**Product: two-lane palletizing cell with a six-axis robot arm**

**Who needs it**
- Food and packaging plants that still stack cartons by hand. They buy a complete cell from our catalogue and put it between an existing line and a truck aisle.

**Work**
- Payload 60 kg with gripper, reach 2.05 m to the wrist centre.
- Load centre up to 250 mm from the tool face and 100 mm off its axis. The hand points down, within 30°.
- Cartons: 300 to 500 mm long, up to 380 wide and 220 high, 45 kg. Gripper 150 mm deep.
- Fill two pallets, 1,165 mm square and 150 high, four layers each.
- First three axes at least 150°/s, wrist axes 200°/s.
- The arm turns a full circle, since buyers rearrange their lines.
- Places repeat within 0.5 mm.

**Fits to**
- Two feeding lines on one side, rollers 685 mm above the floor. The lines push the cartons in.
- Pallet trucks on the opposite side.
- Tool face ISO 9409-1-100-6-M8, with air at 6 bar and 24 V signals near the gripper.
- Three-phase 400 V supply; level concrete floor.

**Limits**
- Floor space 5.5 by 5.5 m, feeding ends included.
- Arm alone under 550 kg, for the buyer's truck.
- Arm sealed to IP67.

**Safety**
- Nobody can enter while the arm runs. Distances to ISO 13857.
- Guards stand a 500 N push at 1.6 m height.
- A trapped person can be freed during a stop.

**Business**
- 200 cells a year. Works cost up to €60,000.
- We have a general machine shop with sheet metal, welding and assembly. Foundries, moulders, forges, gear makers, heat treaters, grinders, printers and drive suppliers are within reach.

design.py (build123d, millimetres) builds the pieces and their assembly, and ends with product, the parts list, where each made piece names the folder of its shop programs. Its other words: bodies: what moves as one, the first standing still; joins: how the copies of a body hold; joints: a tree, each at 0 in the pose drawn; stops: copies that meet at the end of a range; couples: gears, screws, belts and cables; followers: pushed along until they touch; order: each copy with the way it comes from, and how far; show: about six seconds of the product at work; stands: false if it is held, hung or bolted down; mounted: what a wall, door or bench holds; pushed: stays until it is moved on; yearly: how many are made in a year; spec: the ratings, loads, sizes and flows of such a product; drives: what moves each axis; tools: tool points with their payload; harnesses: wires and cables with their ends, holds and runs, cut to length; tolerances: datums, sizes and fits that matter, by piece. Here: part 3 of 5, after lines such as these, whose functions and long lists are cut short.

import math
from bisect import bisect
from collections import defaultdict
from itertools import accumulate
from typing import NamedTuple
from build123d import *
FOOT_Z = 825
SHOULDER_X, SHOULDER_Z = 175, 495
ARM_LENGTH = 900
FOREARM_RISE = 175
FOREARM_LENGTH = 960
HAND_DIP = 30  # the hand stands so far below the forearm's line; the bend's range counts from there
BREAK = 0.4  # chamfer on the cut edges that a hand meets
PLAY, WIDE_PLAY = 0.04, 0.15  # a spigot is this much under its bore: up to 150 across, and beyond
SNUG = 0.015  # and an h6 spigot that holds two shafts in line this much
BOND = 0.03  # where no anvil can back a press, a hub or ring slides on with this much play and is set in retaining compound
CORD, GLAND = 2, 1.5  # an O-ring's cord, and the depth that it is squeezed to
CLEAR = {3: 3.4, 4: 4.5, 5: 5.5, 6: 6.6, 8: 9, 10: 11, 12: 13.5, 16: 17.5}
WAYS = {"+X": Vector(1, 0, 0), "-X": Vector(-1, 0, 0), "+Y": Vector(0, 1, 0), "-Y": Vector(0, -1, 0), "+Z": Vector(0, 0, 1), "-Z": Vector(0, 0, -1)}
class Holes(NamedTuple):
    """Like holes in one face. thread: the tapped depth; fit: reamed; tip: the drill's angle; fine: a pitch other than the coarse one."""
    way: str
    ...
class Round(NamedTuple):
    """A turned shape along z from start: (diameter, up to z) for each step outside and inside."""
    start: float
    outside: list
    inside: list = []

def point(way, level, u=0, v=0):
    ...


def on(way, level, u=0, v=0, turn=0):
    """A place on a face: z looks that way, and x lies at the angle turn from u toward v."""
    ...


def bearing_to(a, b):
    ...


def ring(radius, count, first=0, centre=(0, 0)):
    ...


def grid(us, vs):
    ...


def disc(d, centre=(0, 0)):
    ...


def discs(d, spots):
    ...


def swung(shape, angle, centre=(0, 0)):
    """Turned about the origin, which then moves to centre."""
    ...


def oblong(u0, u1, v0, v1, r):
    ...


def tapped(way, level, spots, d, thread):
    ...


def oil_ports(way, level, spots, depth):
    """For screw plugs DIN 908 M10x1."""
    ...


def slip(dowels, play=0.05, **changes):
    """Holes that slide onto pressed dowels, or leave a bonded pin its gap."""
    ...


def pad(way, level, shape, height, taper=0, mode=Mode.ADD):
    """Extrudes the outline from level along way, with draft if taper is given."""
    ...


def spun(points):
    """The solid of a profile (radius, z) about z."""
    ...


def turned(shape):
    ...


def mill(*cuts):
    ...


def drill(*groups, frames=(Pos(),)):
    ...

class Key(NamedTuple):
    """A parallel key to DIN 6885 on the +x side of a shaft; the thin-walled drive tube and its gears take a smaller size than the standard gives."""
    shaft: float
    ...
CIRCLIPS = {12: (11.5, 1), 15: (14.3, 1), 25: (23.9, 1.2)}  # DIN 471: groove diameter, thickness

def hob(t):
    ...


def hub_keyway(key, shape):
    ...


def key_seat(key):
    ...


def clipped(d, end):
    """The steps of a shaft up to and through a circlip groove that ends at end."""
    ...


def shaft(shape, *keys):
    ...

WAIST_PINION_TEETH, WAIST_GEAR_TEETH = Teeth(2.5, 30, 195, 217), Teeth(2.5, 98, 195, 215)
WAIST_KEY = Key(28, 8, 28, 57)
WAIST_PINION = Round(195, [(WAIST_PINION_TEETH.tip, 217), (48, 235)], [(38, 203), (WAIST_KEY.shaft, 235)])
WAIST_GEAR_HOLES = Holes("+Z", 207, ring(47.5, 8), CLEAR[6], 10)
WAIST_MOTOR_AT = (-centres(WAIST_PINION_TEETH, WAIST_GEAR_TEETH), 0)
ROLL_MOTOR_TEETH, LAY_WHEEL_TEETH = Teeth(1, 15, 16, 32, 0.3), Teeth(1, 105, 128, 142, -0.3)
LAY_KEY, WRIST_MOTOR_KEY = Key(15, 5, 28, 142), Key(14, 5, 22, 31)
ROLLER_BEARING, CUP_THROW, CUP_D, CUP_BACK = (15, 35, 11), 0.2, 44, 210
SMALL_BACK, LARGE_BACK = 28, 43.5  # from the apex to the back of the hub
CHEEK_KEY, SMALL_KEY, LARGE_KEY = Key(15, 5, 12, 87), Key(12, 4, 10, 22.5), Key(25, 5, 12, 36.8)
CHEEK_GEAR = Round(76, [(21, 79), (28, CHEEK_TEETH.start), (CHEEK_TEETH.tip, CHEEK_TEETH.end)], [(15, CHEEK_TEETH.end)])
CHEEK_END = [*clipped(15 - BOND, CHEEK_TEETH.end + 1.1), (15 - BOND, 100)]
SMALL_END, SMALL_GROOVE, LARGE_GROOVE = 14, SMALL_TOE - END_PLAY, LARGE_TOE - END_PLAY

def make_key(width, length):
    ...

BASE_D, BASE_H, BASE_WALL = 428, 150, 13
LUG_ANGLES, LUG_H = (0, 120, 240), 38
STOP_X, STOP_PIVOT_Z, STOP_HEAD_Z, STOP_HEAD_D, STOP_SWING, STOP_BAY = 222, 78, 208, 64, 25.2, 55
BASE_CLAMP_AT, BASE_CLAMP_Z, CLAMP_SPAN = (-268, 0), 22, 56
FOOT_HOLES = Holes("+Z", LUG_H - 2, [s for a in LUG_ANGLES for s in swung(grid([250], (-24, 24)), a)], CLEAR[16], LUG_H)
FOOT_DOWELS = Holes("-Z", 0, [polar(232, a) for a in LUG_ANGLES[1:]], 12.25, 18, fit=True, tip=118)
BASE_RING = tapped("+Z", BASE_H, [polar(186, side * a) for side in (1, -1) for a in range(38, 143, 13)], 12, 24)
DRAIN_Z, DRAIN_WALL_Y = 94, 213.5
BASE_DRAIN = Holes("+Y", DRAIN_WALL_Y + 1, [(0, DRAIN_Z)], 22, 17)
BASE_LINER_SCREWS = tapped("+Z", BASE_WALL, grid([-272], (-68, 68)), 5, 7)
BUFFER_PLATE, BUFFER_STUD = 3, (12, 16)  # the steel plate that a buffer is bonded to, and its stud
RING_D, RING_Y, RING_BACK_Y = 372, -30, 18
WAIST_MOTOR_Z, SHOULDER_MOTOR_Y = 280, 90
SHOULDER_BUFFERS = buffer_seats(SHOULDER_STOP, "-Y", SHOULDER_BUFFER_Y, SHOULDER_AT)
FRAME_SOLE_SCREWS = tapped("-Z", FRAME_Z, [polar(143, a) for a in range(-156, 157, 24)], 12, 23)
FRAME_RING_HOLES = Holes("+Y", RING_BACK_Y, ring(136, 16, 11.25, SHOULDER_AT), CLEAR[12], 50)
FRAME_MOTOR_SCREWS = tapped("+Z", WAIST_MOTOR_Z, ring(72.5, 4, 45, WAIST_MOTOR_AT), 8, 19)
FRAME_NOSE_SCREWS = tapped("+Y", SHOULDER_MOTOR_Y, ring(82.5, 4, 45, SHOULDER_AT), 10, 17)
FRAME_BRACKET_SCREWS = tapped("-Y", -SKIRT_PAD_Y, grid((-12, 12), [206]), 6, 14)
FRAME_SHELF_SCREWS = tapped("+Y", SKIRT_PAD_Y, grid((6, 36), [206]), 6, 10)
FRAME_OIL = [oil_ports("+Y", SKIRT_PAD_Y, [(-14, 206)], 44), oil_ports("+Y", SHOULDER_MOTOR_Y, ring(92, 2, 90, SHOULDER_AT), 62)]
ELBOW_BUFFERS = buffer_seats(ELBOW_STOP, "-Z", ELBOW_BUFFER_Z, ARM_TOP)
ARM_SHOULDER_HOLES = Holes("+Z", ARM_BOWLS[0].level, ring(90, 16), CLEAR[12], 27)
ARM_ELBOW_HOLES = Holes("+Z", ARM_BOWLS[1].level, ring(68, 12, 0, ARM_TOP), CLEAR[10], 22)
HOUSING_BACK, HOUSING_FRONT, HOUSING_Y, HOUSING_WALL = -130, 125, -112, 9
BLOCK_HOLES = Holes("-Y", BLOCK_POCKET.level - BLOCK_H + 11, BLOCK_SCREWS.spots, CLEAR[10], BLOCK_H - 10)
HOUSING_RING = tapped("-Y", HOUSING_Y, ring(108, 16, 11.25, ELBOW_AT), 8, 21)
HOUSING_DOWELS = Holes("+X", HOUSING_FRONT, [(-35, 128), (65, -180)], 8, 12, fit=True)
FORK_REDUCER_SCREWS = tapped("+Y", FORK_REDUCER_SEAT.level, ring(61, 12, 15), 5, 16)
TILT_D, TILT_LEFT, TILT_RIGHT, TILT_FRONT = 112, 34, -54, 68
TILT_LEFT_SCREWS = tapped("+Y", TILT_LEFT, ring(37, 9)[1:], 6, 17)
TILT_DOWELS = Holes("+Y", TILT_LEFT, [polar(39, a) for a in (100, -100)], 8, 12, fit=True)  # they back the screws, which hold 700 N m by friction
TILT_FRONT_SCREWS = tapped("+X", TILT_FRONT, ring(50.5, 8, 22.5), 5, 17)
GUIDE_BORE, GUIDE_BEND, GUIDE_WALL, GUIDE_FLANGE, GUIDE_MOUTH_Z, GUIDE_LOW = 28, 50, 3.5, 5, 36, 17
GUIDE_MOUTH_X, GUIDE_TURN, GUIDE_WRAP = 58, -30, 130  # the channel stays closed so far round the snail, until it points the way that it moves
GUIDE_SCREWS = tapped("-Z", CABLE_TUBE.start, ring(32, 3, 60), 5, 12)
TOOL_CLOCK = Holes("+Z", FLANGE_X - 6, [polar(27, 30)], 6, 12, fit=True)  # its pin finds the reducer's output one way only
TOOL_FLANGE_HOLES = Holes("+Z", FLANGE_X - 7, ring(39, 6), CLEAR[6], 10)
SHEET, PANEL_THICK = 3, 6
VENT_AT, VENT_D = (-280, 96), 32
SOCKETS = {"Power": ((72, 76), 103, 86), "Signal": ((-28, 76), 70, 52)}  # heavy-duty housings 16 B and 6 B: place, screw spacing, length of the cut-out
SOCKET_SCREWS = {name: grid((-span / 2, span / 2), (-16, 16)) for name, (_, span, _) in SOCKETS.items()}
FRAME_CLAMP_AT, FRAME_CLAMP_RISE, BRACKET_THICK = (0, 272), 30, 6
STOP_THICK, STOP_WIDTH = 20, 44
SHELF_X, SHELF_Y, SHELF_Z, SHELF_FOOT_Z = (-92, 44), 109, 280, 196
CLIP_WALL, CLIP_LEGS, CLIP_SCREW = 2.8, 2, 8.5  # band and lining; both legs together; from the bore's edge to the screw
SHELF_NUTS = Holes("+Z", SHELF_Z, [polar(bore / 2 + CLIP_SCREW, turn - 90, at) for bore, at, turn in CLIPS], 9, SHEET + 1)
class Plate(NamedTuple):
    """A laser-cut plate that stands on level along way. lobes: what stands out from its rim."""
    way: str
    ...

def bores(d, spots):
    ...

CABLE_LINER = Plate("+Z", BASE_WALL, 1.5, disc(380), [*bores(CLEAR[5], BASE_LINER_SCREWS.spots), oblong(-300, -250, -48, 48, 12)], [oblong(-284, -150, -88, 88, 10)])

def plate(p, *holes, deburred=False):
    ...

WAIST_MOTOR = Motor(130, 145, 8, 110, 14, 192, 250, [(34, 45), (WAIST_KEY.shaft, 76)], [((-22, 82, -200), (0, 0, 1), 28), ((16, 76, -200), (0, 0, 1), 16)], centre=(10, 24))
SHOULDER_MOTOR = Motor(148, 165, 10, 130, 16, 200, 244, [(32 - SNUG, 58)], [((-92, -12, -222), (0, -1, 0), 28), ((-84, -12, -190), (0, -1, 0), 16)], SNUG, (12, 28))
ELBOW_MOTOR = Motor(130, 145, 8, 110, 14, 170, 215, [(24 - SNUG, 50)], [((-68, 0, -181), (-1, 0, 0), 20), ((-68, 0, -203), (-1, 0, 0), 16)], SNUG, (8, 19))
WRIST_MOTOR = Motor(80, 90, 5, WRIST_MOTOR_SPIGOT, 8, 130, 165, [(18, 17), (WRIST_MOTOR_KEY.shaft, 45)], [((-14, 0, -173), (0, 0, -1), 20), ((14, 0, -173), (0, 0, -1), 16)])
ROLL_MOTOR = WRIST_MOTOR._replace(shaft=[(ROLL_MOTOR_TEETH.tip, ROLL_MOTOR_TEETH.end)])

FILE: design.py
def make_motor_rotor(m):
    """The magnet rotor with its brake disc, resolver rotor and keyed or toothed shaft."""
    d, end = m.shaft[-1]
    with BuildPart() as part:
        add(turned(Round(12 - m.length, [(m.side / 4, -m.body - 12), (m.side / 2, -m.body - 5), (m.side / 5, 10 - m.body), (m.side / 2, -32), *m.shaft])))
        if m is ROLL_MOTOR:
            hob(ROLL_MOTOR_TEETH)
        else:
            key = motor_key(m)
            add(Pos(key.floor, 0, key.middle) * make_key(key.width, key.length))
        drill(*m.centre_holes)
    return part.part


def motor_key(m):
    d, end = m.shaft[-1]
    return WAIST_KEY._replace(middle=61) if m is WAIST_MOTOR else WRIST_MOTOR_KEY if m is WRIST_MOTOR else Key(d, 10 if d > 30 else 8, 32, end - 20)


def make_motor_balls():
    """A row of the motor's front bearing, drawn as a ring"""
    return shaft(Round(0, [(WRIST_MOTOR.side / 2 - 0.06, 6.9)], [(WRIST_MOTOR.shaft[0][0] + 0.06, 6.9)]))


# The waist's oil drains through an extension, to a plug outside the base's left wall
WAIST_DRAIN, DRAIN_D, DRAIN_LENGTH = oil_ports("+Y", 172, [(0, DRAIN_Z - BASE_H)], 12), 14, 60

# The input gears of shoulder and elbow come loose with their reducers. On the bench each slides over the key of its motor's shaft, with 0.015 of play, until the shaft's end
# meets the floor of its bore; a screw in the shaft's centre hole (DIN 332 DS) holds it there. The motor then goes in with the gear on. These are the screws' seats
INPUT_SCREW_Z = {"Shoulder": 54, "Elbow": 38}

# Cycloidal reducers with their own main bearings
REDUCERS = {
    "Waist": {"case": (Round(-65, [(344 - WIDE_PLAY, 0), (400, 20)], [(317, 10), (336, 20)]), Holes("+Z", 20, BASE_RING.spots, CLEAR[12], 20), WAIST_DRAIN),
              "output": (Round(-65, [(316.9, 21), (316, 35), (262 - WIDE_PLAY, 39)], [(110.1, 39)]), Holes("+Z", 35, FRAME_SOLE_SCREWS.spots, CLEAR[12], 101)),
              "shaft seal": (Round(10, [(336, 20)], [(316.9, 20)]),),
              "input": (Round(-65, [(110 - PLAY, 48)], [(95, -55), (80, 48)]), tapped("+Z", 48, WAIST_GEAR_HOLES.spots, 6, 14))},
    "Shoulder": {"case": (Round(-25, [(240 - SNUG, 0), (300, 77)], [(220, 66), (244, 77)]), tapped("-Z", 0, ring(136, 16, 11.25), 12, 26)),
                 "output": (Round(-25, [(219.9, 80), (70 - PLAY, 86)], [(46.1, 70), (0, 86)]), tapped("+Z", 80, ARM_SHOULDER_HOLES.spots, 12, 24)),
                 "shaft seal": (Round(66, [(244, 77)], [(219.9, 77)]),),
                 "input": (Round(-105, [(46, 68)], [(32, -62), (CLEAR[12], INPUT_SCREW_Z["Shoulder"]), (20, 68)]),)},
    "Elbow": {"case": (Round(-17, [(176 - WIDE_PLAY, 0), (236, 36)], [(110, -12), (40, 6), (170, 26), (190, 36)]), Holes("+Z", 36, ring(108, 16, 11.25), CLEAR[8], 36),
                       tapped("-Z", -17, ring(72.5, 4, 45), 8, 14)),
              "output": (Round(6.1, [(169.9, 46), (60 - PLAY, 52)], [(36.1, 47), (0, 52)]), tapped("+Z", 46, ring(68, 12), 10, 19)),
              "shaft seal": (Round(26, [(190, 36)], [(169.9, 36)]),),
              "input": (Round(-8, [(36, 41)], [(24, 33), (CLEAR[8], INPUT_SCREW_Z["Elbow"]), (15, 41)]),)},
    "Bend": {"case": (Round(-8, [(133, 0), (110 - PLAY, 36)], [(94, 36)]), Holes("-Z", -8, FORK_REDUCER_SCREWS.spots, CLEAR[5], 8)),
             "output": (Round(-2, [(93.9, 38), (50 - PLAY, 42)], [(20.1, 34), (0, 42)]), Holes("-Z", -2, TILT_LEFT_SCREWS.spots, CLEAR[6], 40),
                        slip(TILT_DOWELS, 0.1, way="+Z", level=38)),
             "input": (Round(40, [(20, CHEEK_GEAR.start), *CHEEK_END]),)},
    "Turn": {"case": (Round(-5, [(80 - PLAY, 0), (TILT_D, 45)], [(20.1, 4), (90, 45)]), Holes("+Z", 45, TILT_FRONT_SCREWS.spots, CLEAR[5], 45)),
             "output": (Round(4.1, [(89.9, 51), (40 - PLAY, 56)], [(20.1, 40), (0, 56)]), tapped("+Z", 51, TOOL_FLANGE_HOLES.spots, 6, 14), slip(TOOL_CLOCK, level=51)),
             "input": (Round(SMALL_END, [*clipped(12 - BOND, SMALL_GROOVE), (12 - BOND, SMALL_BACK), (20, 106)]),)},
}
RATIOS = {"Waist": 42, "Shoulder": 165, "Elbow": 141, "Bend": 41, "Turn": 31}


def lipped(shape):
    """A radial shaft seal as it sits in the ring's room, with its back toward +z."""
    (outer, back), (bore, _), front = shape.outside[0], shape.inside[0], shape.start
    shares = [(0.2, 1), (0.95, 1), (1, 0.9), (1, 0), (0.75, 0), (0.75, 0.7), (0.3, 0.7), (0.35, 0.1), (0.2, 0.05), (0, 0.3), (0.2, 0.7)]
    return spun([((bore + u * (outer - bore)) / 2, front + v * (back - front)) for u, v in shares])


def make_reducer_part(name, role):
    shape, *holes = REDUCERS[name][role]
    with BuildPart() as part:
        add(lipped(shape) if role == "shaft seal" else turned(shape))
        drill(*holes)
        if role == "input" and name in ("Bend", "Turn"):
            mill(key_seat(CHEEK_KEY if name == "Bend" else SMALL_KEY))
        if role == "input" and name in ("Shoulder", "Elbow"):
            hub_keyway(motor_key(SHOULDER_MOTOR if name == "Shoulder" else ELBOW_MOTOR), Round(shape.start, shape.inside[:1]))
    return part.part


# ---------------------------------------------------------------- standard parts

BEARINGS = {"6002": (15, 32, 9), "61805": (25, 37, 7), "61816": (80, 100, 10)}
CAP_HEADS = {3: (5.5, 2.5), 4: (7, 3), 5: (8.5, 4), 6: (10, 5), 8: (13, 6), 10: (16, 8), 12: (18, 10), 16: (24, 14)}  # ISO 4762: head, key
SEALS = {"Waist": (75, 95, 10), "Forearm": (80, 110, 10), "Outer": (25, 33, 4), "Carrier": (27, 37, 7), "Inner": (12, 16, 3), "Trunnion": (85, 100, 9)}
CONDUIT_D, BUNDLE_D, CLAMP_RISE = 30, 25, 20
SEALING_RING, OUTLET_DEPTH = 1.5, 36


def make_ring(bore, outer, width):
    with BuildPart() as part:
        with BuildSketch():
            Circle(outer / 2)
            Circle(bore / 2, mode=Mode.SUBTRACT)
        extrude(amount=width)
    return part.part


def make_bearing_part(size, role):
    """The balls are drawn as the ring that they sweep"""
    bore, outer, width = BEARINGS[size]
    a, b = (bore + (outer - bore) * f for f in (0.32, 0.68))
    return {"inner ring": make_ring(bore, a, width), "balls": shaft(Round(1, [(b - 0.04, width - 1)], [(a + 0.04, width - 1)])), "outer ring": make_ring(b, outer, width)}[role]


def make_roller_bearing_part(role):
    """The outer ring holds the rollers, drawn as the ring that they sweep"""
    bore, outer, width = ROLLER_BEARING
    return shaft(Round(0, [(21.9, 2.7), (19.3, width)], [(bore, width)]) if role == "inner ring" else Round(0, [(outer, width)], [(27.7, 2.75), (19.34, 8.25), (27.7, width)]))


def make_circlip(d):
    root, thick = CIRCLIPS[d]
    with BuildPart() as part:
        with BuildSketch():
            with Locations((-0.4, 0)):
                Circle(0.6 * d)
            with Locations(*grid([root / 2 + 1.5], (-2.4, 2.4))):
                Circle(1.8)
                Circle(0.85, mode=Mode.SUBTRACT)
            Circle(root / 2, mode=Mode.SUBTRACT)
            Rectangle(d, 1.4, align=(Align.MIN, Align.CENTER), mode=Mode.SUBTRACT)
        extrude(amount=thick)
    return part.part


def make_taper_cup():
    return spun([(44.5, 0), (49.5, 0), (50, 0.5), (50, 16), (48, 16)])


def make_taper_cone():
    """With its rollers and cage."""
    return spun([(35, 0.5), (44.55, 0.5), (47.95, 16), (41, 18), (41, 20), (35.5, 20), (35, 19.5)])


def make_shaft_seal(name):
    bore, outer, width = SEALS[name]
    return lipped(Round(-width, [(outer, 0)], [(bore, 0)]))


def make_cap_screw(d, length):
    head, key = CAP_HEADS[d]
    with BuildPart() as part:
        add(turned(Round(-length, [(d, 1)])))
        Cylinder(head / 2, d, align=(Align.CENTER, Align.CENTER, Align.MIN))
        with BuildSketch(Plane.XY.offset(d)):
            RegularPolygon(key / 2, 6, major_radius=False)
        extrude(amount=-0.55 * d, mode=Mode.SUBTRACT)
    return part.part


def make_button_screw(length):
    with BuildPart() as part:
        add(spun([(0, -length), (2.4, -length), (3, 0.6 - length), (3, 0), (5.25, 0), (5.25, 0.5), (4.75, 1.3), (2.2, 3.3), (0, 3.3)]))
        with BuildSketch(Plane.XY.offset(3.3)):
            RegularPolygon(1.8, 6, major_radius=False)
        extrude(amount=-2, mode=Mode.SUBTRACT)
    return part.part


def socket_headed(shape, key):
    with BuildPart() as part:
        add(turned(shape))
        with BuildSketch(Plane.XY.offset(shape.outside[-1][1])):
            RegularPolygon(key / 2, 6, major_radius=False)
        extrude(amount=-5, mode=Mode.SUBTRACT)
    return part.part


def make_oil_plug():
    return socket_headed(Round(-8, [(10, 0), (14, 3)]), 5)


def make_drain_extension():
    """The key socket in its bore is drawn round"""
    return shaft(Round(-8, [(10, 0), (DRAIN_D, DRAIN_LENGTH)], [(6, DRAIN_LENGTH - 10), (10, DRAIN_LENGTH)]))


def make_drain_grommet():
    return shaft(Round(-14, [(BASE_DRAIN.d + 0.6, 0), (28, 3)], [(DRAIN_D - 0.6, 3)]))


def make_o_ring(bore):
    with BuildPart() as part:
        Torus((bore + CORD) / 2, CORD / 2)
    return part.part


def hexagon(flats, start, end):
    extrude(Plane.XY.offset(start) * Face(Wire.make_polygon(ring(flats / math.sqrt(3), 6, 30))), end - start, (0, 0, 1))


def make_nut(d, flats, height):
    with BuildPart() as part:
        hexagon(flats, 0, height)
        pad("+Z", 0, disc(d), height, mode=Mode.SUBTRACT)
    return part.part


def make_air_bulkhead():
    with BuildPart() as part:
        add(turned(Round(-OUTLET_DEPTH, [(13.5, -14), (16, 3), (14, 16)])))
        hexagon(19, 0, 6)
        pad("+Z", -OUTLET_DEPTH, disc(6), OUTLET_DEPTH + 16, mode=Mode.SUBTRACT)
    return part.part


def make_user_socket():
    with BuildPart() as part:
        add(turned(Round(-OUTLET_DEPTH, [(12, -12), (16, 3), (15, 16)])))
        hexagon(19, 0, 5)
    return part.part


def make_stop_pivot():
    return shaft(Round(-38, [(20, STOP_THICK + 2)], [(0, 2), (10, STOP_THICK + 2)]))


def make_dowel(d, length):
    return shaft(Round(0, [(d, length)]))


def make_standoff():
    return spun([(0, 0), (2.1, 0), (2.1, 12), (1.5, 12), (1.5, 5), (0, 5)])


def make_rivet_nut():
    """Without its flush rim and the bulge that setting raises"""
    return shaft(Round(-14, [(9, 0)], [(6, -6), (6.6, 0)]))


def make_vent_cap():
    return shaft(Round(-10, [(VENT_D, 0), (58, 9)], [(VENT_D - 8, 4), (0, 9)]))


def make_saddle_clamp(bore):
    """The bundle runs along x. The two halves that close round it are drawn as one"""
    with BuildPart() as part:
        with BuildSketch():
            SlotCenterToCenter(CLAMP_SPAN, 16, rotation=90)
            with Locations(*ring(CLAMP_SPAN / 2, 2, 90)):
                Circle(CLEAR[6] / 2, mode=Mode.SUBTRACT)
        extrude(amount=4)
        pad("+X", -7, oblong(1 - CLAMP_RISE, CLAMP_RISE - 1, 0, 2 * CLAMP_RISE - 1, 16), 14)
        pad("+X", -9, disc(bore, (0, CLAMP_RISE)), 18, mode=Mode.SUBTRACT)
    return part.part


def make_p_clip(bore):
    """The cables run along x. Band and lining are drawn as one"""
    rise, screw = bore / 2 + CLIP_WALL, -bore / 2 - CLIP_SCREW
    with BuildPart() as part:
        pad("+Z", 0, oblong(-7.5, 7.5, screw - 7.5, 4, 6), CLIP_LEGS)
        pad("+X", -8.7, disc(2 * rise - 0.2, (0, rise)), 17.4)
        pad("+X", -9, disc(bore, (0, rise)), 18, mode=Mode.SUBTRACT)
        drill(Holes("+Z", CLIP_LEGS, [(0, screw)], 6.4, CLIP_LEGS + 1))
    return part.part


def insert_outline(name):
    half = SOCKETS[name][2] / 2 - 0.5
    return oblong(-half, half, -17, 17, 2)


def make_socket_housing(name):
    half = SOCKETS[name][1] / 2
    with BuildPart() as part:
        pad("+Z", 0, oblong(-half - 5, half + 5, -21.5, 21.5, 4), 4)
        pad("+Z", 0, oblong(5 - half, half - 5, -21.5, 21.5, 5), 29)
        for x in (-14, 14):
            pad("+Y", -27, disc(6, (x, 17)), 54)  # studs for the hood's levers
        pad("+Z", 0, insert_outline(name), 29, mode=Mode.SUBTRACT)
        drill(Holes("+Z", 4, SOCKET_SCREWS[name], CLEAR[4], 5))
    return part.part


def make_socket_insert(name):
    return plate(Plate("+Z", -12, 36, insert_outline(name)))


def make_brake_button():
    return shaft(Round(-26, [(10, -16), (12, 0), (16, 3), (9, 6)]))


# ---------------------------------------------------------------- pedestal and skid

FLOOR_THICK, PEDESTAL_HALF, PEDESTAL_WALL_THICK, TOP_HALF, TOP_THICK = 10, 375, 10, 435, 20
SEAT_THICK, SEAT_STOCK = 23, 2  # faced after welding
TOP_Z = FOOT_Z - SEAT_THICK - TOP_THICK
SKID_TUBE, SKID_BACK, SKID_FRONT = (90, 4), -1900, 465
SKID_CROSS_X = (-1855, -1290, -465, 420)
SKID_TOP = FLOOR_THICK + SKID_TUBE[0]
FLOOR_PLATE = Plate("+Z", 0, FLOOR_THICK, oblong(-660, 520, -610, 610, 30), bores(18, grid([-590], (-540, -270, 0, 270, 540)) + grid((-70, 450), (-540, 540))) + [oblong(-300, 300, -300, 300, 40)])
SKID_SHOE = Plate("+Z", 0, FLOOR_THICK, oblong(SKID_BACK, -1720, -560, 560, 30), bores(18, grid([-1810], (-515, 515))))
CABINET_TRAY = Plate("+Z", SKID_TOP, 6, oblong(SKID_BACK + 10, -1190, -400, 400, 10), [oblong(-1770, -1370, -260, 260, 20)])
CABINET_X, CABINET_FEET = -1850, grid((60, 460), (-370, 370))
TRAY_THREADS = tapped("+Z", SKID_TOP + CABINET_TRAY.thick, [(CABINET_X + x, y) for x, y in CABINET_FEET], 6, 8)
PEDESTAL_TOP = Plate("+Z", TOP_Z, TOP_THICK, oblong(-TOP_HALF, TOP_HALF, -TOP_HALF, TOP_HALF, 20), bores(22, [(-340, -270), (-270, -340)]))
SEAT_PLATE = Plate("+Z", TOP_Z + TOP_THICK, SEAT_THICK, [d for a in LUG_ANGLES for d in swung(discs(64, grid([254], (-28, 28))), a)], [disc(280)])
PEDESTAL_HOLES = [tapped("+Z", FOOT_Z, FOOT_HOLES.spots, 16, SEAT_THICK + 4), Holes("+Z", FOOT_Z, FOOT_DOWELS.spots, 12, 17, fit=True)]
PEDESTAL_WALL = (2 * PEDESTAL_HALF - PEDESTAL_WALL_THICK, TOP_Z - FLOOR_THICK)
PEDESTAL_RIB, PEDESTAL_RIB_X = (2 * (PEDESTAL_HALF - PEDESTAL_WALL_THICK), 160), (-185, 210)


def upright_plate(width, height, thick):
    with BuildPart() as part:
        Box(width, thick, height, align=(Align.CENTER, Align.MIN, Align.MIN))
    return part.part


def box_tube(size, length):
    """A square hollow section along z, from 0."""
    side, wall = size
    with BuildPart() as part:
        with BuildSketch():
            RectangleRounded(side, side, 2 * wall)
            RectangleRounded(side - 2 * wall, side - 2 * wall, wall, mode=Mode.SUBTRACT)
        extrude(amount=length)
    return part.part


def make_floor_plate():
    return plate(FLOOR_PLATE, deburred=True)


def make_skid_shoe():
    return plate(SKID_SHOE, deburred=True)


def make_cabinet_tray():
    return plate(CABINET_TRAY, TRAY_THREADS, deburred=True)


def make_pedestal_top():
    return plate(PEDESTAL_TOP, deburred=True)


def make_seat_plate():
    return plate(SEAT_PLATE, *PEDESTAL_HOLES, deburred=True)


def make_pedestal_wall():
    return upright_plate(*PEDESTAL_WALL, PEDESTAL_WALL_THICK)


def make_pedestal_rib():
    return upright_plate(*PEDESTAL_RIB, PEDESTAL_WALL_THICK)


def make_skid_rail():
    with BuildPart() as part:
        add(box_tube(SKID_TUBE, SKID_FRONT - SKID_BACK))
        chamfer(part.faces().filter_by(Axis.Z).edges(), BREAK)
    return part.part


def make_skid_cross_member():
    return box_tube(SKID_TUBE, 2 * PEDESTAL_HALF)


# ---------------------------------------------------------------- fence
# Light curtains in the stop circuit guard the two pallet lanes between the heavy posts. The conveyors' openings still need theirs before the cell may run

FENCE_X, FENCE_Y, REAR_POST_Y, GATE_Y = (-1800, -600, 580, 1630), 2245, 590, 715  # the front row clears the turning arm, forearm level, by 332
POST_H, POST_FOOT_THICK, LIGHT_POST, HEAVY_POST = 2465, 8, (80, 3), (120, 3)
PANEL_TUBE, PANEL_LOW, PANEL_HIGH = (30, 1.5), 100, 2400
PANEL_MID = (PANEL_LOW + PANEL_HIGH) / 2
PANEL_BOLT_Z = (350, 1715, 2250)
BAYS = {"standard": 2 * REAR_POST_Y - LIGHT_POST[0], "short": FENCE_X[3] - FENCE_X[2] - LIGHT_POST[0], "wide": FENCE_Y - REAR_POST_Y - LIGHT_POST[0], "back": 2 * GATE_Y - HEAVY_POST[0]}
MESH_PITCH, MESH_WIRE = 25, 2  # ISO 13857: 120 mm from such a mesh to the hazard
CONVEYOR_Y, CONVEYOR_X, CONVEYOR_LENGTH, CONVEYOR_WIDTH = 1310, 200, 2630, 440
MESH_OPENING = (CONVEYOR_Y - (FENCE_Y + REAR_POST_Y) / 2, 330, 560, 940)  # middle, half width, sill, head
CABINET_WAY = (368, 118, 1900)  # the back panel's opening round the cabinets: half width, lower end of its frame, head
LIGHT_FOOT = Plate("+Z", 0, POST_FOOT_THICK, oblong(-90, 90, -90, 90, 5), bores(14, grid((-68, 68), (-68, 68))))
HEAVY_FOOT = Plate("+Z", 0, POST_FOOT_THICK, oblong(-103, 103, -103, 103, 5), bores(14, grid((-83, 83), (-83, 83))))
SIGN = (BAYS["standard"] - 2 * PANEL_TUBE[0], PANEL_HIGH - PANEL_MID - 1.5 * PANEL_TUBE[0], 1.5)
STILE_HOLES = [Holes(way, side * PANEL_TUBE[0] / 2, grid([0], [z - PANEL_LOW for z in PANEL_BOLT_Z]), d, 3) for way, side, d in (("+X", 1, CLEAR[6]), ("-X", -1, 12))]  # the head passes the inner wall

def post_holes(size, ways):
    """For M6 rivet nuts."""
    return [Holes(way, size[0] / 2 * sum(WAYS[way]), grid([0], [z - POST_FOOT_THICK for z in PANEL_BOLT_Z]), 9, 5) for way in ways]


POSTS = {"Line post": (LIGHT_POST, ("+X", "-X")), "Corner post": (LIGHT_POST, ("-X", "-Y")), "Heavy post": (HEAVY_POST, ("+X", "-X", "-Y"))}
# The heavy posts are open at the top. For the light curtains they have a cable hole and two pairs of holes for M6 rivet nuts toward the lane, and three bracket holes to each side.
CURTAIN_TOP = 2375
CURTAIN_SPAN, CURTAIN_BRACKET, CURTAIN_BRACKET_Z = (112, 2420), 4, (360, 2265)  # from the post's lower end
CURTAIN_SCREWS = grid((-30, 30), CURTAIN_BRACKET_Z)
CURTAIN_HOLES = [Holes(way, HEAVY_POST[0] / 2 * sum(WAYS[way]), spots, d, 5, tip=180)
                 for way, d, spots in (("+Y", 25, [(0, 90)]), ("+Y", 9, CURTAIN_SCREWS),
                                       *((way, 12, grid([0], (270, 910, CURTAIN_TOP))) for way in ("+X", "-X")))]


def post(size, ways):
    with BuildPart() as part:
        add(box_tube(size, POST_H - POST_FOOT_THICK))
        drill(*post_holes(size, ways))
    return part.part


def make_line_post():
    return post(*POSTS["Line post"])


def make_corner_post():
    return post(*POSTS["Corner post"])


def make_heavy_post():
    with BuildPart() as part:
        add(post(*POSTS["Heavy post"]))
        chamfer(part.faces().sort_by(Axis.Z)[-1].edges(), BREAK)
        drill(*CURTAIN_HOLES)
        mouths = [point(holes.way, holes.level, *s) for holes in CURTAIN_HOLES for s in holes.spots]
        chamfer(part.edges().filter_by(GeomType.CIRCLE).filter_by(lambda e: e.arc_center in mouths), BREAK)
    return part.part


def make_light_curtain():
    """A sender or receiver with its two brackets, placed like its post"""
    face = HEAVY_POST[0] / 2
    with BuildPart() as part:
        pad("+Z", CURTAIN_SPAN[0], oblong(-17, 17, face + 3, face + 42, 4), CURTAIN_SPAN[1] - CURTAIN_SPAN[0])
        for z in CURTAIN_BRACKET_Z:
            pad("+Y", face, oblong(-40, 40, z - 12, z + 12, 5), CURTAIN_BRACKET)
        drill(Holes("+Y", face + CURTAIN_BRACKET, CURTAIN_SCREWS, CLEAR[6], CURTAIN_BRACKET + 1))
    return part.part


def make_light_post_foot():
    return plate(LIGHT_FOOT)


def make_heavy_post_foot():
    return plate(HEAVY_FOOT)


def make_post_cap(size):
    half, wall = size[0] / 2, size[1]
    with BuildPart() as part:
        pad("+Z", 0, oblong(-half, half, -half, half, 2 * wall), 5)
        pad("+Z", 5, disc(34), 22, 20)
        pad("-Z", 0, oblong(wall - half, half - wall, wall - half, half - wall, wall), 18)
        pad("-Z", 0, oblong(6 - half, half - 6, 6 - half, half - 6, wall), 18, mode=Mode.SUBTRACT)
    return part.part


def make_panel_stile():
    with BuildPart() as part:
        add(box_tube(PANEL_TUBE, PANEL_HIGH - PANEL_LOW))
        drill(*STILE_HOLES)
    return part.part


def rail_length(bay):
    return BAYS[bay] - 2 * PANEL_TUBE[0]


def make_standard_rail():
    return box_tube(PANEL_TUBE, rail_length("standard"))


def make_short_rail():
    return box_tube(PANEL_TUBE, rail_length("short"))


def make_wide_rail():
    return box_tube(PANEL_TUBE, rail_length("wide"))


def make_back_rail():
    return box_tube(PANEL_TUBE, rail_length("back"))


def make_cabinet_stile():
    return box_tube(PANEL_TUBE, CABINET_WAY[2] - CABINET_WAY[1])


def make_cabinet_sill():
    return box_tube(PANEL_TUBE, rail_length("back") / 2 - CABINET_WAY[0] - PANEL_TUBE[0])


def make_sign_panel():
    return upright_plate(*SIGN)


def make_mesh(bay):
    """Welded mesh, its wires drawn square"""
    half, low, high = BAYS[bay] / 2 - 12, (CABINET_WAY[1] if bay == "back" else PANEL_LOW) + 12, PANEL_HIGH - 12
    openings = {"wide": MESH_OPENING, "back": (0, CABINET_WAY[0] + 4, 0, CABINET_WAY[2] + 15)}
    middle, reach, sill, head = openings.get(bay, (0, 0, 0, 0))
    wires = []
    for k in range(-int((half - 20) / MESH_PITCH), int((half - 20) / MESH_PITCH) + 1):
        x = k * MESH_PITCH
        for a, b in ((low, sill), (head, high)) if abs(x - middle) < reach else ((low, high),):
            if b > a:
                wires.append(Solid.make_box(MESH_WIRE, MESH_WIRE, b - a, Plane((x - MESH_WIRE / 2, 0, a))))
    for z in range(low + 20, high - 10, MESH_PITCH):
        for a, b in ((-half, middle - reach), (middle + reach, half)) if sill < z < head else ((-half, half),):
            wires.append(Solid.make_box(b - a, MESH_WIRE, MESH_WIRE, Plane((a, MESH_WIRE, z))))
    return Compound(wires)


# ---------------------------------------------------------------- conveyors
# The rollers idle; their drive belongs to the feeding line, and each is one fixed piece

CHANNEL_LOW, CHANNEL_H, CHANNEL_FLANGE = 590, 140, 35
ROLLER_D, ROLLER_Z, ROLLER_PITCH, ROLLER_COUNT, ROLLER_AXLE = 60, 65, 87, 30, 12
ROLLER_HOLE = ROLLER_AXLE + 0.3
ROLLERS_X = [(k - (ROLLER_COUNT - 1) / 2) * ROLLER_PITCH for k in range(ROLLER_COUNT)]
LEG_TUBE, LEG_X, LEG_Y, BRACE_Z = (60, 3), (520, 2320), 218, 290
LEG_FOOT = Plate("+Z", 0, POST_FOOT_THICK, oblong(-65, 65, -40, 40, 5), bores(11, grid((-48, 48), [0])))


def make_conveyor_channel():
    """Its web stands on y = 0, and its flanges point to +y."""
    with BuildPart() as part:
        pad("+X", -CONVEYOR_LENGTH / 2, oblong(0, 2 * CHANNEL_FLANGE, 0, CHANNEL_H, 2 * SHEET), CONVEYOR_LENGTH)
        pad("+X", -CONVEYOR_LENGTH / 2, oblong(SHEET, 2 * CHANNEL_FLANGE, SHEET, CHANNEL_H - SHEET, SHEET), CONVEYOR_LENGTH, mode=Mode.SUBTRACT)
        split(bisect_by=Plane.XZ.offset(-CHANNEL_FLANGE))
        cut_edges = (part.faces().filter_by(Axis.X) + part.faces().group_by(Axis.Y)[-1]).edges()
        chamfer(cut_edges.filter_by(lambda e: e.length > SHEET + 1), BREAK)
        drill(Holes("-Y", 0, grid(ROLLERS_X, [ROLLER_Z]), ROLLER_HOLE, SHEET + 1))
    return part.part


def make_conveyor_leg():
    return box_tube(LEG_TUBE, CHANNEL_LOW - POST_FOOT_THICK)


def make_conveyor_brace():
    return box_tube(LEG_TUBE, 2 * LEG_Y - LEG_TUBE[0])


def make_conveyor_foot():
    return plate(LEG_FOOT)


def make_roller():
    half = CONVEYOR_WIDTH / 2
    end = [(0, half + 12), (ROLLER_AXLE / 2, half + 12), (ROLLER_AXLE / 2, half - 0.1), (10, half - 0.1), (ROLLER_D / 2, half - 4)]
    return spun(end + [(r, -z) for r, z in end[::-1]])


# ---------------------------------------------------------------- the bought control cabinets, outside only; origin under the middle of the doors

CABINET_HALF, CONTROLLER_H, CABINET_TOP, CABINET_DEPTH = 355, 850, 1780, 410
DOOR = 18


def make_controller_cabinet():
    with BuildPart() as part:
        pad("+Z", 0, oblong(0, 520, -CABINET_HALF, CABINET_HALF, 6), CONTROLLER_H)
        pad("+Z", 0, oblong(30, 490, -385, 385, 6), 4)  # mounting rails
        drill(Holes("+Z", 4, CABINET_FEET, 7, 5))
        with BuildSketch(Plane.XZ):  # fan housing
            Polygon((500, 40), (620, 40), (620, 360), (500, 480), align=None)
        extrude(amount=CABINET_HALF - 2, both=True)
        pad("+Z", CONTROLLER_H, oblong(0, CABINET_DEPTH, 5 - CABINET_HALF, CABINET_HALF - 5, 6), CABINET_TOP - CONTROLLER_H)
        pad("-X", 0, oblong(12 - CABINET_HALF, CABINET_HALF - 12, CONTROLLER_H + 10, CABINET_TOP - 8, 6), DOOR)
    return part.part


def make_controller_door():
    with BuildPart() as part:
        pad("-X", 0, oblong(5 - CABINET_HALF, CABINET_HALF - 5, 10, CONTROLLER_H - 45, 6), DOOR)
        pad("-X", 0, oblong(222, CABINET_HALF + 10, 150, CONTROLLER_H, 6), DOOR, mode=Mode.SUBTRACT)
        pad("-X", 4 - DOOR, oblong(-400, 400, 120, 128, 2), DOOR, mode=Mode.SUBTRACT)
    return part.part


def make_controller_plinth():
    with BuildPart() as part:
        pad("+Y", -2, oblong(6, 620, 4, 44, 2), 4)
        for x in (90, 410):
            pad("+Y", -2, oblong(x, x + 120, -10, 22, 4), 4, mode=Mode.SUBTRACT)
    return part.part


def make_panel_block(width, height, depth, corner=5):
    return plate(Plate("+Z", 0, depth, oblong(-width / 2, width / 2, -height / 2, height / 2, corner)))


def make_knob(d, height):
    return shaft(Round(0, [(0.7 * d, height / 2), (d, height)]))


def make_beacon_foot():
    with BuildPart() as part:
        pad("+Z", 0, oblong(-35, 35, -35, 35, 8), 12)
        add(turned(Round(0, [(26, 45), (52, 90)])))
        for corner in grid((-25, 25), (-25, 25)):
            pad("+Z", 12, disc(10, corner), 3, 20)  # the heads of its screws
    return part.part


def make_beacon_lamp():
    return shaft(Round(0, [(50, 76), (47, 80), (50, 156), (47, 160), (50, 240)]))


# ---------------------------------------------------------------- pallets and load

PALLET_SIDE, PALLET_H, PALLET_X, PALLET_Y = 1165, 150, -625, 1315
CARTON_H = 185
CARTONS = [(-582, -5, -582, 15, 4), (0, 582, -582, -140, 4), (-582, 150, 20, 560, 4), (155, 582, -135, 300, 3)]  # x0, x1, y0, y1, layers


def make_pallet():
    board, half = 25, PALLET_SIDE / 2
    with BuildPart() as part:
        with Locations(*[(0, y, PALLET_H / 2) for y in (25 - half, 0, half - 25)]):
            Box(PALLET_SIDE, 50, PALLET_H - 2 * board)
        for z, inner in ((PALLET_H - board / 2, (-345, -207, -69, 69, 207, 345)), (board / 2, (-138, 0, 138))):
            with Locations(*[(x, 0, z) for x in (75 - half, half - 75)]):
                Box(150, PALLET_SIDE, board)
            with Locations(*[(x, 0, z) for x in inner]):
                Box(100, PALLET_SIDE, board)
    return part.part


def make_carton_stack():
    with BuildPart() as part:
        pad("+Z", 0, oblong(-582, 582, -582, 582, 4), 4)  # slip sheet
        for *plan, layers in CARTONS:
            pad("+Z", 0, oblong(*plan, 6), layers * CARTON_H)
    return part.part


# ---------------------------------------------------------------- where each copy lies, what it moves with, and the order of assembly
# The arm's cap screws are class 12.9, and all its screws are set with a thread lock that also seals. Metal joint faces without a gasket are bedded in liquid flange sealant, and keyed hubs in
# retaining compound. Waist gear, shoulder input, gear case and wrist run in oil. None of these is a piece, and only the bonded slip fits are joins

FOOT = Pos(0, 0, FOOT_Z)
GUIDE = FOOT * Rot(0, 0, GUIDE_TURN)
SHOULDER = FOOT * Pos(SHOULDER_X, 0, SHOULDER_Z)
ARM = SHOULDER * on("-Y", 0, turn=90)
ELBOW = SHOULDER * Pos(0, 0, ARM_LENGTH)
ROLL = ELBOW * Pos(0, 0, FOREARM_RISE)
WRIST = ROLL * Pos(FOREARM_LENGTH, 0, 0)
HAND = WRIST * Rot(0, HAND_DIP, 0)
UP, DOWN, AHEAD, BACK, LEFT, RIGHT = (WAYS[w] for w in ("+Z", "-Z", "+X", "-X", "+Y", "-Y"))

CLAMP_SCREW, SHORT_SCREW = "Clamp screw with thread lock", "Short screw with thread lock"
places, bodies, joins = defaultdict(list), defaultdict(list, ground=[]), []
mounted = []  # plates and feet are anchored to the floor; the pallets only stand on it


def fit(piece, body, place, to=None, by="press"):
    """Adds a copy, joined to the copy or copies in to, and gives its name. Bought pins, bearings, seals, bushes and caps are drawn without their oversize"""
    places[piece].append(place)
    name = f"{piece}-{len(places[piece])}"
    bodies[body].append(name)
    joins.extend([name, other, by] for other in ([to] if isinstance(to, str) else to or []))
    return name


def put(copies, way=UP, travel=60):
    return {"put": [copies] if isinstance(copies, str) else copies, "from": list(way), "travel": travel}


def group(name, steps, way, travel):
    return [{"group": name, "steps": steps}, put("@" + name, way, travel)]


def along(place, way=UP):
    return (place * Pos(way)).position - place.position


def screws(d, length, body, frame, way, level, spots, piece=None):
    return put([fit(piece or f"Cap screw M{d}x{length}", body, frame * on(way, level, *s)) for s in spots], along(frame, WAYS[way]), length + 2)


def screws_into(holes, grip, length, body, frame, piece=None):
    return screws(holes.d, length, body, frame, holes.way, holes.level + grip * sum(WAYS[holes.way]), holes.spots, piece)


def singly(step, aside):
    """The step's screws one by one, each brought to its hole from the side that aside(place) gives."""
    spots = places[step["put"][0].rsplit("-", 1)[0]][-len(step["put"]):]
    return [{"put": [name], "path": [list(Vector(step["from"]) * step["travel"]), list(aside(place))]} for name, place in zip(step["put"], spots)]


def pins(holes, length, sunk, body, frame, to):
    level = holes.level - sunk * sum(WAYS[holes.way])
    return put([fit(f"Dowel pin {round(holes.d)}x{length}", body, frame * on(holes.way, level, *s), to) for s in holes.spots], along(frame, WAYS[holes.way]), sunk + 2)


def washers(piece, holes, rise, body, frame):
    return put([fit(piece, body, frame * on(holes.way, holes.level + rise * sum(WAYS[holes.way]), *s)) for s in holes.spots], along(frame, WAYS[holes.way]), 10)


def plugs(ports, body, frame, piece="Oil plug"):
    return [washers("Sealing ring", ports, 0, body, frame), screws_into(ports, SEALING_RING, 8, body, frame, piece)]


def keyed(key, body, place, out=None):
    name = fit(f"Key {key.width}x{key.length}", body, place * Pos(key.floor, 0, key.middle))
    return {"put": [name], "path": [list(along(place, AHEAD) * 5), list(out)]} if out else put(name, along(place, AHEAD), 10)


def bearing(size, place, housing, seat, spindle, journal, way, travel=20, cage=None, seated="press"):
    name = f"Bearing {size} "
    return put([fit(name + "outer ring", housing, place, seat, seated), fit(name + "balls", cage or housing, place), fit(name + "inner ring", spindle, place, journal)], way, travel)


def motor(name, body, rotor, place, turn=0):
    return [fit(f"{name} motor case", body, place), fit(f"{name} motor brake and resolver", body, place), fit(f"{name} motor rotor", rotor, place * Rot(0, 0, turn))]


def reducer(name, place, fixed, moving, fast, **own_places):
    roles = {"case": fixed, "shaft seal": fixed, "output": moving, "input": fast}
    return [fit(f"{name} reducer {role}", roles[role], own_places.get(role, place)) for role in REDUCERS[name]]


def direct_drive(name, body, place, seat, gear, d, length, travel):
    """A motor that takes its reducer's input gear on the bench; seat is the reducer's place."""
    rotor, out = f"{name.lower()} rotor", along(place)
    bench = [{"put": motor(name, body, rotor, place)}, put(gear, out), screws(d, length, rotor, seat, "+Z", INPUT_SCREW_Z[name], [(0, 0)], f"{name} input screw with thread lock")]
    return group(f"{name.lower()} drive", bench, -out, travel)


def meshed(turn, teeth, at, other_teeth, other_at):
    """The angle of a tooth of the other gear, where the first has one at turn."""
    line = bearing_to(at, other_at)
    return line + 180 + (180 - (turn - line) * teeth.count) % 360 / other_teeth.count


def buffers(name, seats, body, frame):
    plates = [fit(f"{name} buffer plate", body, frame * seat) for seat in seats]
    return [put([copy, fit(f"{name} buffer", body, frame * seat, copy, "glue")], along(frame * seat), BUFFER_STUD[1] + 2) for copy, seat in zip(plates, seats)]


def toe_clip(d, body, place):
    """The circlip ahead of the mitre gear at place."""
    return fit(f"Circlip {d}", body, place * Pos(0, 0, (SMALL_GROOVE if d == SMALL_KEY.shaft else LARGE_GROOVE) - CIRCLIPS[d][1]))


def gasket(piece, holes, body, frame):
    return [put(fit(piece, body, frame), along(frame, WAYS[holes.way])), washers("Spacer washer", holes, 0, body, frame)]


def build_pedestal():
    side, inner = SKID_TUBE[0], PEDESTAL_HALF - PEDESTAL_WALL_THICK
    floor = [fit("Floor plate", "ground", Pos()), fit("Skid shoe", "ground", Pos())]
    mounted.extend(floor)
    top = fit("Pedestal top", "ground", Pos())
    walls = [fit("Pedestal wall", "ground", Rot(0, 0, 90 * k) * Pos(PEDESTAL_WALL_THICK / 2, inner, FLOOR_THICK), [top, floor[0], f"Pedestal wall-{(k + 1) % 4 + 1}"], "weld") for k in range(4)]
    ribs = [fit("Pedestal rib", "ground", Pos(x, 0, TOP_Z - PEDESTAL_RIB[1]) * Rot(0, 0, 90), [top, walls[0], walls[2]], "weld") for x in PEDESTAL_RIB_X]
    rails = [fit("Skid rail", "ground", on("+X", SKID_BACK, s * (PEDESTAL_HALF + side / 2), SKID_TOP - side / 2), floor, "weld") for s in (-1, 1)]
    cross = [fit("Skid cross member", "ground", on("+Y", -PEDESTAL_HALF, x, SKID_TOP - side / 2), rails, "weld") for x in SKID_CROSS_X]
    return [{"put": floor}, *group("pedestal", [{"put": [top]}, put(fit("Seat plate", "ground", Pos(), top, "weld")), put(ribs, DOWN), *(put(w, DOWN, 800) for w in walls)], UP, 60),
            put(rails, UP, 120), put(cross, UP, 120), put(fit("Cabinet tray", "ground", Pos(), rails, "weld"))]  # all MAG fillet welds


def build_waist():
    base, frame = fit("Base", "ground", FOOT), fit("Turning frame", "frame", FOOT)
    turn = meshed(0, WAIST_GEAR_TEETH, (0, 0), WAIST_PINION_TEETH, WAIST_MOTOR_AT)
    gearbox = [{"put": reducer("Waist", FOOT * Pos(0, 0, BASE_H), "ground", "frame", "waist gear")}, put(fit("Waist gear", "waist gear", FOOT)),
               screws(6, 20, "waist gear", FOOT, *WAIST_GEAR_HOLES[:3])]
    turntable = [{"put": [frame]}, put(fit("Cable tube", "frame", GUIDE, frame), DOWN, 70),
                 *group("waist gearbox", gearbox, DOWN, 150), screws_into(FRAME_SOLE_SCREWS, 100, 120, "frame", FOOT),
                 put(fit("Waist shaft seal", "waist gear", FOOT * on("-Z", BASE_H + REDUCERS["Waist"]["input"][0].start), "Waist reducer input-1"), DOWN, 20),
                 put(fit("Cable guide", "frame", GUIDE), DOWN, 30), washers("Washer M5", GUIDE_SCREWS, GUIDE_FLANGE, "frame", GUIDE),
                 screws_into(GUIDE_SCREWS, GUIDE_FLANGE + 1, 16, "frame", GUIDE)]
    seat = FOOT * Pos(0, 0, BASE_H)
    drain = [washers("Sealing ring", WAIST_DRAIN, 0, "ground", seat), {**screws_into(WAIST_DRAIN, SEALING_RING, 8, "ground", seat, "Drain extension"), "travel": DRAIN_LENGTH},
             put(fit("Drain grommet", "ground", FOOT * on("+Y", DRAIN_WALL_Y, 0, DRAIN_Z), base), LEFT, 40),
             *plugs(WAIST_DRAIN._replace(level=WAIST_DRAIN.level + SEALING_RING + DRAIN_LENGTH), "ground", seat)]
    shelf = fit("Cable shelf", "frame", FOOT)
    nuts = [fit("Rivet nut", "frame", FOOT * on("+Z", SHELF_Z, *s), shelf, "crimp") for s in SHELF_NUTS.spots]
    washer = WAIST_PINION.inside[0][1]
    drive = [{"put": motor("Waist", "frame", "waist rotor", FOOT * on("-Z", WAIST_MOTOR_Z, *WAIST_MOTOR_AT, 180), 180 - turn)},
             put(fit("Waist pinion", "waist rotor", FOOT * on("+Z", 0, *WAIST_MOTOR_AT, turn)), DOWN),
             put(fit("Pinion washer", "waist rotor", FOOT * on("-Z", washer, *WAIST_MOTOR_AT)), DOWN), screws(10, 25, "waist rotor", FOOT, "-Z", washer - 3, [WAIST_MOTOR_AT], "Pinion screw")]
    return [pins(PEDESTAL_HOLES[1], 30, 15, "ground", Pos(), "Seat plate-1"), put(base),
            put([fit("Washer M16", "ground", FOOT * on("+Z", FOOT_HOLES.level, *s)) for s in FOOT_HOLES.spots]), screws(16, 60, "ground", FOOT, "+Z", FOOT_HOLES.level + 3, FOOT_HOLES.spots),
            put(fit("Cable liner", "ground", FOOT), UP, 160), washers("Washer M5", BASE_LINER_SCREWS, CABLE_LINER.thick, "ground", FOOT),
            screws_into(BASE_LINER_SCREWS, CABLE_LINER.thick + 1, 8, "ground", FOOT),
            *group("turntable", turntable, UP, 150), screws_into(BASE_RING, 20, 40, "ground", FOOT), *drain,
            *group("waist drive", drive, UP, 110), screws_into(FRAME_MOTOR_SCREWS, WAIST_MOTOR.flange, 30, "frame", FOOT),
            *(step for ports in FRAME_OIL for step in plugs(ports, "frame", FOOT)),
            put(fit("Clamp bracket", "frame", FOOT), RIGHT), screws_into(FRAME_BRACKET_SCREWS, BRACKET_THICK, 16, "frame", FOOT, CLAMP_SCREW),
            *group("cable shelf", [{"put": [shelf]}, put(nuts, UP, 20)], LEFT, 80), screws_into(FRAME_SHELF_SCREWS, SHEET, 10, "frame", FOOT, SHORT_SCREW)]


def build_waist_stop():
    pivot = FOOT * on("+X", STOP_X, 0, STOP_PIVOT_Z)
    return [put(fit("Stop pivot", "ground", pivot, "Base-1", "glue"), AHEAD), put(fit("Stop lever", "stop lever", FOOT), AHEAD),
            put(fit("Friction washer", "ground", pivot * Pos(0, 0, STOP_THICK)), AHEAD), put(fit("Stop washer", "ground", pivot * Pos(0, 0, STOP_THICK + 2)), AHEAD),
            screws(10, 16, "ground", pivot, "+Z", STOP_THICK + 5, [(0, 0)], "Stop screw")]


def build_shoulder():
    arm = fit("Lower arm", "lower arm", ARM)
    bench = [{"put": [arm]}, *buffers("Elbow", ELBOW_BUFFERS, "lower arm", ARM)]
    seat = SHOULDER * on("-Y", RING_Y)
    *unit, input_gear = reducer("Shoulder", seat, "frame", "lower arm", "shoulder rotor")
    return [*buffers("Shoulder", SHOULDER_BUFFERS, "frame", FOOT), put(unit, RIGHT, 200), screws(12, 70, "frame", FOOT, *FRAME_RING_HOLES[:3]),
            *direct_drive("Shoulder", "frame", SHOULDER_MOTOR_PLACE, seat, input_gear, 12, 140, 200), screws_into(FRAME_NOSE_SCREWS, SHOULDER_MOTOR.flange, 30, "frame", FOOT),
            *group("lower arm", bench, RIGHT, 200), screws(12, 45, "lower arm", ARM, *ARM_SHOULDER_HOLES[:3])]


def build_elbow():
    housing = fit("Elbow housing", "upper arm", ROLL)
    seat = ELBOW * on("-Y", HOUSING_Y)
    *unit, input_gear = reducer("Elbow", seat, "upper arm", "lower arm", "elbow rotor")
    bench = [{"put": [housing]}, pins(HOUSING_DOWELS, 20, 10, "upper arm", ROLL, housing),
             put([fit(piece, "upper arm", OUTLET_PLACES[use]) for piece, use in (("Air bulkhead", "air"), ("User socket", "signals"))], LEFT),
             put(fit("Elbow stop", "upper arm", ROLL), RIGHT), screws(10, 65, "upper arm", ROLL, *BLOCK_HOLES[:3]),
             put(unit, RIGHT), screws_into(HOUSING_RING, 36, 55, "upper arm", ROLL)]
    return [*group("elbow", bench, LEFT, 100), screws(10, 35, "lower arm", ARM, *ARM_ELBOW_HOLES[:3]),
            *direct_drive("Elbow", "upper arm", ELBOW_MOTOR_PLACE, seat, input_gear, 8, 20, 330),
            screws(8, 25, "upper arm", ELBOW_MOTOR_PLACE, "-Z", -ELBOW_MOTOR.flange, ring(ELBOW_MOTOR.circle / 2, 4, 45))]
